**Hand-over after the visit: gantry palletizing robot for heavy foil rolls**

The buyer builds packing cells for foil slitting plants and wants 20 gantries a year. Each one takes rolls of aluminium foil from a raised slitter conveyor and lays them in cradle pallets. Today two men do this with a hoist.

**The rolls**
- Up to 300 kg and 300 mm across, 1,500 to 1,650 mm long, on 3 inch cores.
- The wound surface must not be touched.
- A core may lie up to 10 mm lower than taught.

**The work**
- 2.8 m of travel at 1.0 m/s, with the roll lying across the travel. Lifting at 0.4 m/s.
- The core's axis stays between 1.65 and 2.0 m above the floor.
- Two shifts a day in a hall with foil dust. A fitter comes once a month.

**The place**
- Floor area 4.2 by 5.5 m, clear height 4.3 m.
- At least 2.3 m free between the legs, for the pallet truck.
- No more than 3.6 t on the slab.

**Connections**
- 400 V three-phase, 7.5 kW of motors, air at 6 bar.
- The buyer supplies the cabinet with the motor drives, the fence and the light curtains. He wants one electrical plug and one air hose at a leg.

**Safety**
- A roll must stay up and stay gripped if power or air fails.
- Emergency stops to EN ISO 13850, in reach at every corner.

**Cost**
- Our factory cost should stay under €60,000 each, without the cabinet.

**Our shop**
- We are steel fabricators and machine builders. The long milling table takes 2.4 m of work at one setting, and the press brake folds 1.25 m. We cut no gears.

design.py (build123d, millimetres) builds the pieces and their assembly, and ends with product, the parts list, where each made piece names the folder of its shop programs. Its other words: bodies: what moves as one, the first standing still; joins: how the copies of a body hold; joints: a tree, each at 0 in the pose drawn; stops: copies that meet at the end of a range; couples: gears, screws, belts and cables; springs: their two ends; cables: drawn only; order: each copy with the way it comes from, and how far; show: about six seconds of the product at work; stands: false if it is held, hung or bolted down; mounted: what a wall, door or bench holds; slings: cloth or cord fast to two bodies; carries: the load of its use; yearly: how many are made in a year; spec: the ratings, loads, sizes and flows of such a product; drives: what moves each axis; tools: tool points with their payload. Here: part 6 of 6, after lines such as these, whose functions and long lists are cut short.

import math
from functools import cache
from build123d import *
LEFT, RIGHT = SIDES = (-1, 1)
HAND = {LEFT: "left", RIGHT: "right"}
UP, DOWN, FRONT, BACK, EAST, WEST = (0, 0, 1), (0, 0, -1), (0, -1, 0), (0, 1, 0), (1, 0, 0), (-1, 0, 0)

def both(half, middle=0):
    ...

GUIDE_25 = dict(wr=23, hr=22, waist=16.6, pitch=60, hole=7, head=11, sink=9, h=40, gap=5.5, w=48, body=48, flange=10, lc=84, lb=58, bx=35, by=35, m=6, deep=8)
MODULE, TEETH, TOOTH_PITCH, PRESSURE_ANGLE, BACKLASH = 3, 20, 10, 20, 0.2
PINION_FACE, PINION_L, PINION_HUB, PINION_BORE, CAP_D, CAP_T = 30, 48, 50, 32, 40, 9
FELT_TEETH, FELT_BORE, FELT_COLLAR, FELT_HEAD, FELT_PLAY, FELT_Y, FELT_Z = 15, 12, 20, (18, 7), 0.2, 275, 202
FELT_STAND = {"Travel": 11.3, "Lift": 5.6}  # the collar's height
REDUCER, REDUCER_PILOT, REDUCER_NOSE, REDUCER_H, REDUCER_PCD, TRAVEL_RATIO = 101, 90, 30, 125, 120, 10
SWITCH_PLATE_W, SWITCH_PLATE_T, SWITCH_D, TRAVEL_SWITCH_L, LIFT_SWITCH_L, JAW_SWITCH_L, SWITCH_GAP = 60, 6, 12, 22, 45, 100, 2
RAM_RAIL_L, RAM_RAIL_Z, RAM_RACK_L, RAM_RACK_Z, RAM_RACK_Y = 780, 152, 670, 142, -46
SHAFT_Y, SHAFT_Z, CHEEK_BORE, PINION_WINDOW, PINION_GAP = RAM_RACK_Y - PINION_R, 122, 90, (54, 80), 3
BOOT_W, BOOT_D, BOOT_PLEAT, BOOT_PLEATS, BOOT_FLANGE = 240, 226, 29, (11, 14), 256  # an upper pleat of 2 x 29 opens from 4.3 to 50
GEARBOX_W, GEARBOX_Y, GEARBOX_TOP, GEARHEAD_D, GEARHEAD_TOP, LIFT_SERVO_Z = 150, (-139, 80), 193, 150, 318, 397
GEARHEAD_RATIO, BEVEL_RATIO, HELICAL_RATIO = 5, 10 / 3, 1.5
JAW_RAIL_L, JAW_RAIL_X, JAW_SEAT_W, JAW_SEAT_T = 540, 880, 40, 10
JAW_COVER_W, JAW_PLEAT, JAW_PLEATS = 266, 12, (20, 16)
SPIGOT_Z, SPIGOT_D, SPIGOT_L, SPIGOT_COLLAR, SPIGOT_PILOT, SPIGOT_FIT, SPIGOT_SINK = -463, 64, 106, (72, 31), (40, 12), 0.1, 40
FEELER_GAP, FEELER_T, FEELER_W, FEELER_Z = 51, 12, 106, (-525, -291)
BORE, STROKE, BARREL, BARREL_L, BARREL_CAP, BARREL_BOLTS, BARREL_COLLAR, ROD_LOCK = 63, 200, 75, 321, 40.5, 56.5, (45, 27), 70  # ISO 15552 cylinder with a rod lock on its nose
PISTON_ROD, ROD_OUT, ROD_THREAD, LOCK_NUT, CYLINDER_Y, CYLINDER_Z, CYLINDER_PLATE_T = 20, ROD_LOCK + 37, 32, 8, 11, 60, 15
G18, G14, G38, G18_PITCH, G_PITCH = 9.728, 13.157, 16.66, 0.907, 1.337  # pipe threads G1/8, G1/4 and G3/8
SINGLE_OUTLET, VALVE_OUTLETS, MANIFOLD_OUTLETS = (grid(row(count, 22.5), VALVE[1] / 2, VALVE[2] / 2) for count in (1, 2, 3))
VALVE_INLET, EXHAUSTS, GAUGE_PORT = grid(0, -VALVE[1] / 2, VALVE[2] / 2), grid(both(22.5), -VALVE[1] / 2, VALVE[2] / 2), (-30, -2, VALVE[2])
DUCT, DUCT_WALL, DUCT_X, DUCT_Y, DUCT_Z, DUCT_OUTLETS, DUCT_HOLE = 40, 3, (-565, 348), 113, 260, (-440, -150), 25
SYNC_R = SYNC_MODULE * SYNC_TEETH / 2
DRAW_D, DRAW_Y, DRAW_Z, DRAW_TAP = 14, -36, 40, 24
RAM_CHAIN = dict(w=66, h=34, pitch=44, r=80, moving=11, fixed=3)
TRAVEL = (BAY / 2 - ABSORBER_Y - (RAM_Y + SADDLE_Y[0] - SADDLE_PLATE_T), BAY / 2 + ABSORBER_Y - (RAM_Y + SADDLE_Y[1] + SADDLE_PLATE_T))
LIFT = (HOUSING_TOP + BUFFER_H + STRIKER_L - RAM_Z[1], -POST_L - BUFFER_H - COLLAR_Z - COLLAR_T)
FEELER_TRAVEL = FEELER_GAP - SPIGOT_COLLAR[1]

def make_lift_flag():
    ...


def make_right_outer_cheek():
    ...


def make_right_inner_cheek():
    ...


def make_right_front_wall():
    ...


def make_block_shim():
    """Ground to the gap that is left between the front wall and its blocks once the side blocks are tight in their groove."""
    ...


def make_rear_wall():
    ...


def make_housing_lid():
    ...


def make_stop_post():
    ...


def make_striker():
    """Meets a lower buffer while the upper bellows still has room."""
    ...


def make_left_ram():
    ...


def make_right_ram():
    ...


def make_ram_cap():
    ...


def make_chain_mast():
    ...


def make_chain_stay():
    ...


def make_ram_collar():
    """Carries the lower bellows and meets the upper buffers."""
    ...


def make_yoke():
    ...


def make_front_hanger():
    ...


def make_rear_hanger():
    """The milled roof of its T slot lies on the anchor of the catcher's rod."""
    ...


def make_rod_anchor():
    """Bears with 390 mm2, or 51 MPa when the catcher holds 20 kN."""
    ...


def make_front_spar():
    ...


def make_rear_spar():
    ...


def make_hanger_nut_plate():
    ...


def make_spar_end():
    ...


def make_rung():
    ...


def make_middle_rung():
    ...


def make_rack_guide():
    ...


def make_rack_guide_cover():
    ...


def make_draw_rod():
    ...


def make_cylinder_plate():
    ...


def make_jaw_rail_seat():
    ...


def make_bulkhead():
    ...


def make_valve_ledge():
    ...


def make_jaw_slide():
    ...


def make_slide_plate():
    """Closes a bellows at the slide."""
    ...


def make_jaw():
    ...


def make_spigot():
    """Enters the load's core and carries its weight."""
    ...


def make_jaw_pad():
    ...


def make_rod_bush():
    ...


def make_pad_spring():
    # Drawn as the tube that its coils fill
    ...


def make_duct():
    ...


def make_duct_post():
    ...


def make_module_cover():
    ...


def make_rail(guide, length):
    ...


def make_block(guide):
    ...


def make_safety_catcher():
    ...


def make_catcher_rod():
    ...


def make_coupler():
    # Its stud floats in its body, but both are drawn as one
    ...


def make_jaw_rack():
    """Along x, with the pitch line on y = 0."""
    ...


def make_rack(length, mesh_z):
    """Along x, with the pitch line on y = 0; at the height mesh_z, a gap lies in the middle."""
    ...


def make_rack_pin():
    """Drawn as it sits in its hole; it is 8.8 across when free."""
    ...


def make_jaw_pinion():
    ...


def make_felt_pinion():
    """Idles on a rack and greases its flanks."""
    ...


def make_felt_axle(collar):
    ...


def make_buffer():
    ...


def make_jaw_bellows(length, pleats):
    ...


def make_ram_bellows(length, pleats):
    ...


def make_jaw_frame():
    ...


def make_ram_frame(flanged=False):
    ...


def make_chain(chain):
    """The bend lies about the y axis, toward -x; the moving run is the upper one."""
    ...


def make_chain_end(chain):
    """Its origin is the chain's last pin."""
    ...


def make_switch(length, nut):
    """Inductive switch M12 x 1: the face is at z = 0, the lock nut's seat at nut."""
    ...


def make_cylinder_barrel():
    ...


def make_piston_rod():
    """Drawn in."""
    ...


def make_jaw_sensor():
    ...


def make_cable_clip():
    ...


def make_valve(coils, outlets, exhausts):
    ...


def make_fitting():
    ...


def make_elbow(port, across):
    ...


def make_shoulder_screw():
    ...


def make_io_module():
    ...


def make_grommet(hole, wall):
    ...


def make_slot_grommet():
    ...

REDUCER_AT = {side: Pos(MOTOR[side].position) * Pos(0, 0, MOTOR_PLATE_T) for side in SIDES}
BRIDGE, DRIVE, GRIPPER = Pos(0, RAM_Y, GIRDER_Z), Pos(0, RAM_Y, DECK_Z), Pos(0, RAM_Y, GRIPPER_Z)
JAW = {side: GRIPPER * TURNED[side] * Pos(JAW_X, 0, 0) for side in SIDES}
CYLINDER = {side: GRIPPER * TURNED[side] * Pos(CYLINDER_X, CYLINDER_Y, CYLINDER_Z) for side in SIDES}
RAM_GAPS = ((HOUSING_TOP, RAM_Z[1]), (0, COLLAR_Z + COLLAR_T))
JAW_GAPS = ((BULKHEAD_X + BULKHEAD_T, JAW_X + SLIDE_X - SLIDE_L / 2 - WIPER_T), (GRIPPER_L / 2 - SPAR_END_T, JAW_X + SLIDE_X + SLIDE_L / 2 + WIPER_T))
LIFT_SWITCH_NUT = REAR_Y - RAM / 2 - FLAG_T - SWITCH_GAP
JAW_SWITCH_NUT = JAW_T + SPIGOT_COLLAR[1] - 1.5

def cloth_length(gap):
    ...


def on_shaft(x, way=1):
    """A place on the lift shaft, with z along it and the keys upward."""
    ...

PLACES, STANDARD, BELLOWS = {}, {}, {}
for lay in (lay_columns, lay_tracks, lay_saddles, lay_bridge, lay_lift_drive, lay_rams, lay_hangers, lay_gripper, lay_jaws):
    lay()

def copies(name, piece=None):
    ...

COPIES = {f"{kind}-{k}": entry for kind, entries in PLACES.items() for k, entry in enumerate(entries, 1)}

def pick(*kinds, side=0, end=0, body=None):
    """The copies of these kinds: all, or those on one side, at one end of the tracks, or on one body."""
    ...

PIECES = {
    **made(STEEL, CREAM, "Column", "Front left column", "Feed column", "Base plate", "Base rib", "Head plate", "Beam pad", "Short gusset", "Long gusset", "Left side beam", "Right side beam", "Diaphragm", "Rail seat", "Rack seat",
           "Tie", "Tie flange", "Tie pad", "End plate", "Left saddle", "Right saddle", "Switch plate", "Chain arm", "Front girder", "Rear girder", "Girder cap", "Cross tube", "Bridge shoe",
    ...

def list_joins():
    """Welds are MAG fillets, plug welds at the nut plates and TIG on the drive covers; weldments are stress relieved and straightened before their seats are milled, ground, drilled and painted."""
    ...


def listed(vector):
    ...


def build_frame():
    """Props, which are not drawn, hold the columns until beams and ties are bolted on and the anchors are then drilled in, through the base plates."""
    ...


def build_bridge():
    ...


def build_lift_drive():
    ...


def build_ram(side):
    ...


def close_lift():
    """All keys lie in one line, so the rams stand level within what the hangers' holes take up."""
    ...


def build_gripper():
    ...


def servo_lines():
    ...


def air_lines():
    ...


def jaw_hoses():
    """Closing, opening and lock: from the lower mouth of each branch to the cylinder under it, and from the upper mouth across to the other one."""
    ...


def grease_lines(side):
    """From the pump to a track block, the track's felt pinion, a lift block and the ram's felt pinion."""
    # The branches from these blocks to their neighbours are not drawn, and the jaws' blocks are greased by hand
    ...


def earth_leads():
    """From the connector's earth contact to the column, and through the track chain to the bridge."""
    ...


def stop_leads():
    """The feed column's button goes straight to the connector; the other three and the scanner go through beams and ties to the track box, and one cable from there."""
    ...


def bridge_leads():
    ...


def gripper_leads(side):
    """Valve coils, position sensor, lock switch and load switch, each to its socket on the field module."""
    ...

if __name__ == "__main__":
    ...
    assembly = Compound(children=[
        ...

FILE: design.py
        *copies("Block shim", make_block_shim()),  # Block shim
        *copies("Rear wall", make_rear_wall()),  # Rear wall
        *copies("Housing lid", make_housing_lid()),  # Housing lid
        *copies("Stop post", make_stop_post()),  # Stop post
        *copies("Upper buffer", make_buffer()),  # Upper buffer
        *copies("Lower buffer", make_buffer()),  # Lower buffer
        *copies("Lift switch", make_switch(LIFT_SWITCH_L, LIFT_SWITCH_NUT)),  # Lift switch
        *copies("Left ram", make_left_ram()),  # Left ram
        *copies("Ram rail", make_rail(GUIDE_25, RAM_RAIL_L)),  # Ram rail
        *copies("Lift block", make_block(GUIDE_25)),  # Lift block
        *copies("Ram rack", make_rack(RAM_RACK_L, PINION_GAP + PINION_FACE / 2)),  # Ram rack
        *copies("Ram rack pin", make_rack_pin()),  # Ram rack pin
        *copies("Lift felt pinion", make_felt_pinion()),  # Lift felt pinion
        *copies("Lift felt axle", make_felt_axle(FELT_STAND["Lift"])),  # Lift felt axle
        *copies("Lift flag", make_lift_flag()),  # Lift flag
        *copies("Ram cap", make_ram_cap()),  # Ram cap
        *copies("Striker", make_striker()),  # Striker
        *copies("Ram collar", make_ram_collar()),  # Ram collar
        *copies("Yoke", make_yoke()),  # Yoke
        *copies("Upper ram bellows", make_ram_bellows(cloth_length(RAM_GAPS[0]), BOOT_PLEATS[0])),  # Upper ram bellows
        *copies("Upper bellows frame", make_ram_frame()),  # Upper bellows frame
        *copies("Lower ram bellows", make_ram_bellows(cloth_length(RAM_GAPS[1]), BOOT_PLEATS[1])),  # Lower ram bellows
        *copies("Lower bellows flange", make_ram_frame(flanged=True)),  # Lower bellows flange
        *copies("Lower bellows frame", make_ram_frame()),  # Lower bellows frame
        *copies("Right outer cheek", make_right_outer_cheek()),  # Right outer cheek
        *copies("Right inner cheek", make_right_inner_cheek()),  # Right inner cheek
        *copies("Right front wall", make_right_front_wall()),  # Right front wall
        *copies("Right ram", make_right_ram()),  # Right ram
        *copies("Chain mast", make_chain_mast()),  # Chain mast
        *copies("Chain stay", make_chain_stay()),  # Chain stay
        *copies("Ram chain", make_chain(RAM_CHAIN)),  # Ram chain
        *copies("Ram chain end", make_chain_end(RAM_CHAIN)),  # Ram chain end
        *copies("Front hanger", make_front_hanger()),  # Front hanger
        *copies("Rear hanger", make_rear_hanger()),  # Rear hanger
        *copies("Hanger nut plate", make_hanger_nut_plate()),  # Hanger nut plate
        *copies("Safety catcher", make_safety_catcher()),  # Safety catcher
        *copies("Catcher fitting", make_fitting()),  # Catcher fitting
        *copies("Rod anchor", make_rod_anchor()),  # Rod anchor
        *copies("Catcher coupler", make_coupler()),  # Catcher coupler
        *copies("Catcher rod", make_catcher_rod()),  # Catcher rod
        *copies("Front spar", make_front_spar()),  # Front spar
        *copies("Rear spar", make_rear_spar()),  # Rear spar
        *copies("Middle rung", make_middle_rung()),  # Middle rung
        *copies("Rack guide", make_rack_guide()),  # Rack guide
        *copies("Rack guide cover", make_rack_guide_cover()),  # Rack guide cover
        *copies("Jaw pinion", make_jaw_pinion()),  # Jaw pinion
        *copies("Duct", make_duct()),  # Duct
        *copies("Duct grommet", make_grommet(DUCT_HOLE, DUCT_WALL)),  # Duct grommet
        *copies("Field module", make_io_module()),  # Field module
        *copies("Module cover", make_module_cover()),  # Module cover
        *copies("Slot grommet", make_slot_grommet()),  # Slot grommet
        *copies("Rung", make_rung()),  # Rung
        *copies("Spar end", make_spar_end()),  # Spar end
        *copies("Bulkhead", make_bulkhead()),  # Bulkhead
        *copies("Cylinder plate", make_cylinder_plate()),  # Cylinder plate
        *copies("Jaw cylinder", make_cylinder_barrel()),  # Jaw cylinder
        *copies("Air elbow", make_elbow(G38, 20)),  # Air elbow
        *copies("Lock elbow", make_elbow(G18, 14)),  # Lock elbow
        *copies("Jaw sensor", make_jaw_sensor()),  # Jaw sensor
        *copies("Jaw rail seat", make_jaw_rail_seat()),  # Jaw rail seat
        *copies("Jaw rail", make_rail(GUIDE_25, JAW_RAIL_L)),  # Jaw rail
        *copies("Valve ledge", make_valve_ledge()),  # Valve ledge
        *copies("Jaw valve", make_valve(SIDES, VALVE_OUTLETS, EXHAUSTS)),  # Jaw valve
        *copies("Lock valve", make_valve([RIGHT], SINGLE_OUTLET, EXHAUSTS[1:])),  # Lock valve
        *copies("Duct post", make_duct_post()),  # Duct post
        *copies("Jaw", make_jaw()),  # Jaw
        *copies("Jaw slide", make_jaw_slide()),  # Jaw slide
        *copies("Jaw block", make_block(GUIDE_25)),  # Jaw block
        *copies("Piston rod", make_piston_rod()),  # Piston rod
        *copies("Rod coupler", make_coupler()),  # Rod coupler
        *copies("Jaw rack", make_jaw_rack()),  # Jaw rack
        *copies("Draw rod", make_draw_rod()),  # Draw rod
        *copies("Cable clip", make_cable_clip()),  # Cable clip
        *copies("Slide plate", make_slide_plate()),  # Slide plate
        *copies("Inner jaw bellows", make_jaw_bellows(cloth_length(JAW_GAPS[0]), JAW_PLEATS[0])),  # Inner jaw bellows
        *copies("Jaw bellows frame", make_jaw_frame()),  # Jaw bellows frame
        *copies("Outer jaw bellows", make_jaw_bellows(cloth_length(JAW_GAPS[1]), JAW_PLEATS[1])),  # Outer jaw bellows
        *copies("Spigot", make_spigot()),  # Spigot
        *copies("Load switch", make_switch(JAW_SWITCH_L, JAW_SWITCH_NUT)),  # Load switch
        *copies("Jaw pad", make_jaw_pad()),  # Jaw pad
        *copies("Rod bush", make_rod_bush()),  # Rod bush
        *copies("Pad spring", make_pad_spring()),  # Pad spring
        *copies("Pad rod", make_shoulder_screw()),  # Pad rod
        *copies("Anchor"),  # Anchor
        *copies("Anchor washer"),  # Anchor washer
        *copies("Anchor nut"),  # Anchor nut
        *copies("Levelling screw"),  # Levelling screw
        *copies("Head dowel"),  # Head dowel
        *copies("Head bolt"),  # Head bolt
        *copies("Head stud"),  # Head stud
        *copies("Head washer"),  # Head washer
        *copies("Head nut"),  # Head nut
        *copies("Foot cover screw"),  # Foot cover screw
        *copies("Fitting screw"),  # Fitting screw
        *copies("Earth screw"),  # Earth screw
        *copies("Track rail screw"),  # Track rail screw
        *copies("Track rack screw"),  # Track rack screw
        *copies("Stop screw"),  # Stop screw
        *copies("Tie screw"),  # Tie screw
        *copies("End plate screw"),  # End plate screw
        *copies("End frame screw"),  # End frame screw
        *copies("Guard strip screw"),  # Guard strip screw
        *copies("Drip tray screw"),  # Drip tray screw
        *copies("Flag screw"),  # Flag screw
        *copies("Bracket screw"),  # Bracket screw
        *copies("Scanner screw"),  # Scanner screw
        *copies("Track box screw"),  # Track box screw
        *copies("Arm chain screw"),  # Arm chain screw
        *copies("Tray chain screw"),  # Tray chain screw
        *copies("Saddle screw"),  # Saddle screw
        *copies("Saddle plate screw"),  # Saddle plate screw
        *copies("Saddle frame screw"),  # Saddle frame screw
        *copies("Motor plate washer"),  # Motor plate washer
        *copies("Motor plate screw"),  # Motor plate screw
        *copies("Lug screw"),  # Lug screw
        *copies("Adjuster screw"),  # Adjuster screw
        *copies("Reducer screw"),  # Reducer screw
        *copies("Pinion screw"),  # Pinion screw
        *copies("Travel felt screw"),  # Travel felt screw
        *copies("Pinion guard screw"),  # Pinion guard screw
        *copies("Travel servo screw"),  # Travel servo screw
        *copies("Switch plate screw"),  # Switch plate screw
        *copies("Chain arm screw"),  # Chain arm screw
        *copies("Cable shelf screw"),  # Cable shelf screw
        *copies("Shoe screw"),  # Shoe screw
        *copies("Shoe dowel"),  # Shoe dowel
        *copies("Jack block screw"),  # Jack block screw
        *copies("Jack nut"),  # Jack nut
        *copies("Jack screw"),  # Jack screw
        *copies("Deck screw"),  # Deck screw
        *copies("Pump screw"),  # Pump screw
        *copies("Valve screw"),  # Valve screw
        *copies("Trough screw"),  # Trough screw
        *copies("Drive plate washer"),  # Drive plate washer
        *copies("Drive plate screw"),  # Drive plate screw
        *copies("Gearbox screw"),  # Gearbox screw
        *copies("Lift servo screw"),  # Lift servo screw
        *copies("Stand screw"),  # Stand screw
        *copies("Bearing set screw"),  # Bearing set screw
        *copies("Stand bearing bolt"),  # Stand bearing bolt
        *copies("Cheek bearing bolt"),  # Cheek bearing bolt
        *copies("Drive cover screw"),  # Drive cover screw
        *copies("Housing screw"),  # Housing screw
        *copies("Housing dowel"),  # Housing dowel
        *copies("Cheek dowel"),  # Cheek dowel
        *copies("Cheek foot screw"),  # Cheek foot screw
        *copies("Wall screw"),  # Wall screw
        *copies("Lid screw"),  # Lid screw
        *copies("Lift block screw"),  # Lift block screw
        *copies("Post screw"),  # Post screw
        *copies("Ram rail screw"),  # Ram rail screw
        *copies("Ram rack screw"),  # Ram rack screw
        *copies("Lift felt screw"),  # Lift felt screw
        *copies("Ram cap screw"),  # Ram cap screw
        *copies("Striker screw"),  # Striker screw
        *copies("Collar screw"),  # Collar screw
        *copies("Yoke screw"),  # Yoke screw
        *copies("Cap frame screw"),  # Cap frame screw
        *copies("Lid frame screw"),  # Lid frame screw
        *copies("Flange screw"),  # Flange screw
        *copies("Collar frame screw"),  # Collar frame screw
        *copies("Mast screw"),  # Mast screw
        *copies("Stay screw"),  # Stay screw
        *copies("Ram chain screw"),  # Ram chain screw
        *copies("Hanger screw"),  # Hanger screw
        *copies("Neck screw"),  # Neck screw
        *copies("Catcher screw"),  # Catcher screw
        *copies("Rod anchor screw"),  # Rod anchor screw
        *copies("Jaw pinion axle"),  # Jaw pinion axle
        *copies("Rack guide screw"),  # Rack guide screw
        *copies("Module screw"),  # Module screw
        *copies("Module cover screw"),  # Module cover screw
        *copies("Cylinder screw"),  # Cylinder screw
        *copies("Jaw rail screw"),  # Jaw rail screw
        *copies("Ledge screw"),  # Ledge screw
        *copies("Duct post screw"),  # Duct post screw
        *copies("Duct screw"),  # Duct screw
        *copies("Duct nut"),  # Duct nut
        *copies("Jaw screw"),  # Jaw screw
        *copies("Slide screw"),  # Slide screw
        *copies("Rod nut"),  # Rod nut
        *copies("Rack stud"),  # Rack stud
        *copies("Draw rod screw"),  # Draw rod screw
        *copies("Cable clip screw"),  # Cable clip screw
        *copies("Slide plate screw"),  # Slide plate screw
        *copies("Slide frame screw"),  # Slide frame screw
        *copies("Beam frame screw"),  # Beam frame screw
        *copies("Spigot screw"),  # Spigot screw
    ])


def joint(name, kind, on, moves, place, axis, span=None):
    return {"name": name, "type": kind, "on": on, "moves": moves, "at": listed(place.position), "axis": list(axis), **({"range": list(span)} if span else {})}


def geared(follows, drive, ratio, *between):
    return {"follows": follows, "drive": drive, "ratio": ratio, "between": list(between), "unit": True}


def stop(name, at, *between):
    return {"joint": name, "at": at, "between": list(between)}


HANDS = [(k, side, HAND[side]) for k, side in enumerate(SIDES, 1)]
DEGREES_A_MM = 360 / (TEETH * TOOTH_PITCH)
JAW_FORCE = round(0.6 * math.pi / 4 * (BORE ** 2 - PISTON_ROD ** 2))  # closing, at 6 bar
PAYLOAD = 300

product = {
    "name": "Gantry palletizing robot",
    "yearly": 20,
    "pieces": PIECES,
    "bodies": {body: pick(*PLACES, body=body) for body in dict.fromkeys(on for on, _ in COPIES.values())},
    "joins": list_joins(),
    "joints": [
        joint("travel", "slide", "frame", "bridge", BRIDGE, BACK, TRAVEL),
        joint("lift", "slide", "bridge", "rams", DRIVE, UP, LIFT),
        *[joint(f"{hand} jaw", "slide", "rams", f"{hand} jaw", CYLINDER[side], (-side, 0, 0), both(STROKE / 2)) for _, side, hand in HANDS],
        *[joint(f"{hand} pad", "slide", f"{hand} jaw", f"{hand} pad", JAW[side] * Pos(0, 0, SPIGOT_Z), (side, 0, 0), (0, FEELER_TRAVEL)) for _, side, hand in HANDS],
        *[joint(f"{hand} {part}", "hinge", "bridge", f"{hand} {part}", REDUCER_AT[side], UP) for _, side, hand in HANDS for part in ("pinion", "rotor")],
        joint("jaw pinion", "hinge", "rams", "jaw pinion", GRIPPER * Pos(0, 0, DRAW_Z), UP),
        joint("lift shaft", "hinge", "bridge", "lift shaft", on_shaft(0), EAST),
        joint("lay shaft", "hinge", "bridge", "lay shaft", DRIVE * Pos(0, 0, SHAFT_Z), EAST),
        joint("bevel pinion", "hinge", "bridge", "bevel pinion", DRIVE * Pos(0, 0, GEARBOX_TOP), UP),
        joint("lift rotor", "hinge", "bridge", "lift rotor", DRIVE * Pos(0, 0, LIFT_SERVO_Z), UP),
        *[joint(f"{hand} travel felt", "hinge", "bridge", f"{hand} travel felt", COPIES[f"Travel felt axle-{k}"][1], UP) for k, _, hand in HANDS],
        *[joint(f"{hand} lift felt", "hinge", "bridge", f"{hand} lift felt", COPIES[f"Lift felt axle-{k}"][1], EAST) for k, _, hand in HANDS],
    ],
    "stops": [
        stop("travel", TRAVEL[0], "Saddle plate-3", "Shock absorber-3"), stop("travel", TRAVEL[1], "Saddle plate-4", "Shock absorber-4"),
        stop("lift", LIFT[0], "Striker-1", "Lower buffer-1"), stop("lift", LIFT[1], "Ram collar-1", "Upper buffer-1"),
        *[stop(f"{hand} jaw", at, f"Piston rod-{k}", f"Jaw cylinder-{k}") for k, _, hand in HANDS for at in both(STROKE / 2)],
        *[stop(f"{hand} pad", 0, pick("Pad rod", side=side)[0], f"Jaw-{k}") for k, side, hand in HANDS],
        *[stop(f"{hand} pad", FEELER_TRAVEL, f"Jaw pad-{k}", f"Spigot-{k}") for k, _, hand in HANDS],
    ],
    # A travel pinion runs on four racks in turn, and the lift shaft drives both rams' racks; each couple names one
    "couples": [
        *[geared(f"{hand} pinion", "travel", -side * DEGREES_A_MM, f"Travel pinion-{k}", pick("Track rack", side=side)[0]) for k, side, hand in HANDS],
        *[geared(f"{hand} rotor", f"{hand} pinion", TRAVEL_RATIO, f"Reducer input-{k}", f"Reducer output-{k}") for k, _, hand in HANDS],
        geared("lift shaft", "lift", DEGREES_A_MM, "Lift pinion-1", "Ram rack-1"),
        geared("lay shaft", "lift shaft", -HELICAL_RATIO, "Lay shaft-1", "Gearbox output-1"),
        geared("bevel pinion", "lay shaft", -BEVEL_RATIO, "Bevel pinion-1", "Lay shaft-1"),
        geared("lift rotor", "bevel pinion", GEARHEAD_RATIO, "Gearhead input-1", "Bevel pinion-1"),
        geared("jaw pinion", "left jaw", -math.degrees(1 / SYNC_R), "Jaw pinion-1", "Jaw rack-1"),
        geared("right jaw", "jaw pinion", -math.radians(SYNC_R), "Jaw rack-2", "Jaw pinion-1"),
        *[geared(f"{hand} travel felt", "travel", -side * DEGREES_A_MM * TEETH / FELT_TEETH, f"Travel felt pinion-{k}", pick("Track rack", side=side)[0]) for k, side, hand in HANDS],
        *[geared(f"{hand} lift felt", "lift", DEGREES_A_MM * TEETH / FELT_TEETH, f"Lift felt pinion-{k}", f"Ram rack-{k}") for k, _, hand in HANDS],
    ],
    # The bellows fold in pleats and never come taut: the buffers stop the axes
    "slings": [[cloth, *[COPIES[end][0] for end in ends]] for cloth, ends in BELLOWS.items()],
    "springs": [{"copy": spring, "from": [f"{hand} pad", listed(COPIES[spring][1].position)], "to": [f"{hand} jaw", listed((COPIES[spring][1] * Pos(0, 0, FEELER_GAP)).position)]}
                for _, side, hand in HANDS for spring in pick("Pad spring", side=side)],
    # Force at the racks: motor torque x ratio x efficiency (0.95 travel, 0.9 lift) / pinion radius; the lift's drive limits its peak
    # The travel figures are those of both servos in step, though one is named
    "drives": [
        {"joint": "travel", "by": ["Travel servo-1", "Travel rotor-1"], "rated": 2800, "peak": 8400, "speed": 1000, "brake": True},
        {"joint": "lift", "by": ["Lift servo-1", "Lift rotor-1"], "rated": 10000, "peak": 18000, "speed": 400, "brake": True},
        *[{"joint": f"{hand} jaw", "by": [f"Jaw cylinder-{k}", f"Piston rod-{k}"], "rated": JAW_FORCE, "peak": JAW_FORCE, "speed": 100} for k, _, hand in HANDS],
    ],
    "tools": [{"on": "Middle rung-1", "at": listed((GRIPPER * Pos(0, 0, SPIGOT_Z)).position), "payload_kg": PAYLOAD}],  # the load hangs between both spigots
    "carries": [{"on": pick("Spigot"), "newtons": round(PAYLOAD * 9.81)}],
    # Supply, from the cabinet (isolator, 25 A breaker, braking resistor) through the base connector and the track box:
    #   400 V from three servo drives: travel 2 x 4.2 A (12.6 peak) on 4G1.5, lift 11.9 A (21.4 peak) on 4G4; each power cable also has a pair for its 24 V 1 A brake, switched by its drive
    #   earth: a core in each power cable, and 6 mm2 leads to the column and the bridge
    #   5 V 0.2 A from each drive to its absolute encoder, on a screened cable of its own
    #   24 V 10 A, fused, with the safety fieldbus, to the junction box: travel switch, two lift switches, four catcher switches, pressure switch, grease pump, and 4 A on to the field module
    #   24 V 1 A from the safety relay, switched in both poles, on a screened pair of its own in the same cables: the only supply of the catcher valve, the lock valve and both coils of the jaw valve
    #   field module: safe outputs for the lock valve and the jaw valve; two position sensors, two lock switches, two load switches
    #   safety relay, two channels each: four stop buttons, the scanner, and terminals in the cabinet for the gate switch and the light curtains of the cell's fence
    # A stop brakes the drives, cuts their torque and drops all valves: brakes, catchers and rod locks close, and both jaw cylinders are vented
    # The axes move only with 5 bar on, both catchers released and, with a load, both locks closed; a catcher or lock that does not follow its valve, or a lift that loses its holding torque, makes a stop
    # The jaws open only by two safe outputs together, lock valve and opening coil, once the lift's torque shows that the load is set down
    # Air at 6 bar: air unit, manifold with pressure switch, then the catcher valve, the lock valve and the jaw valve, each with a branch to both sides and a silencer on each exhaust
    # Hoses and grease lines are listed as cables, without their bores, and lines that lie on each other in the trough are drawn at one height
    "cables": servo_lines() + earth_leads() + stop_leads() + bridge_leads() + gripper_leads(LEFT) + gripper_leads(RIGHT) + air_lines() + jaw_hoses() + grease_lines(LEFT) + grease_lines(RIGHT),
    "order": build_frame() + build_bridge() + build_lift_drive() + build_ram(LEFT) + build_ram(RIGHT) + close_lift() + build_gripper(),
    "show": [
        {"move": {"lift": -205, "left jaw": -55}, "seconds": 1},
        {"move": {"left jaw": 30}, "seconds": 1},
        {"move": {"lift": 60}, "seconds": 1.2},
        {"move": {"travel": 1900}, "seconds": 3},
        {"move": {"lift": -180}, "seconds": 1},
        {"move": {"left jaw": -55}, "seconds": 1},
    ],
    "stands": False,
    "mounted": pick("Base plate", "Anchor"),  # the plates stand on their levelling screws and on grout, but are drawn on the floor
    "spec": {"volts": 400, "watts": 7500, "grams": 2830000},
}
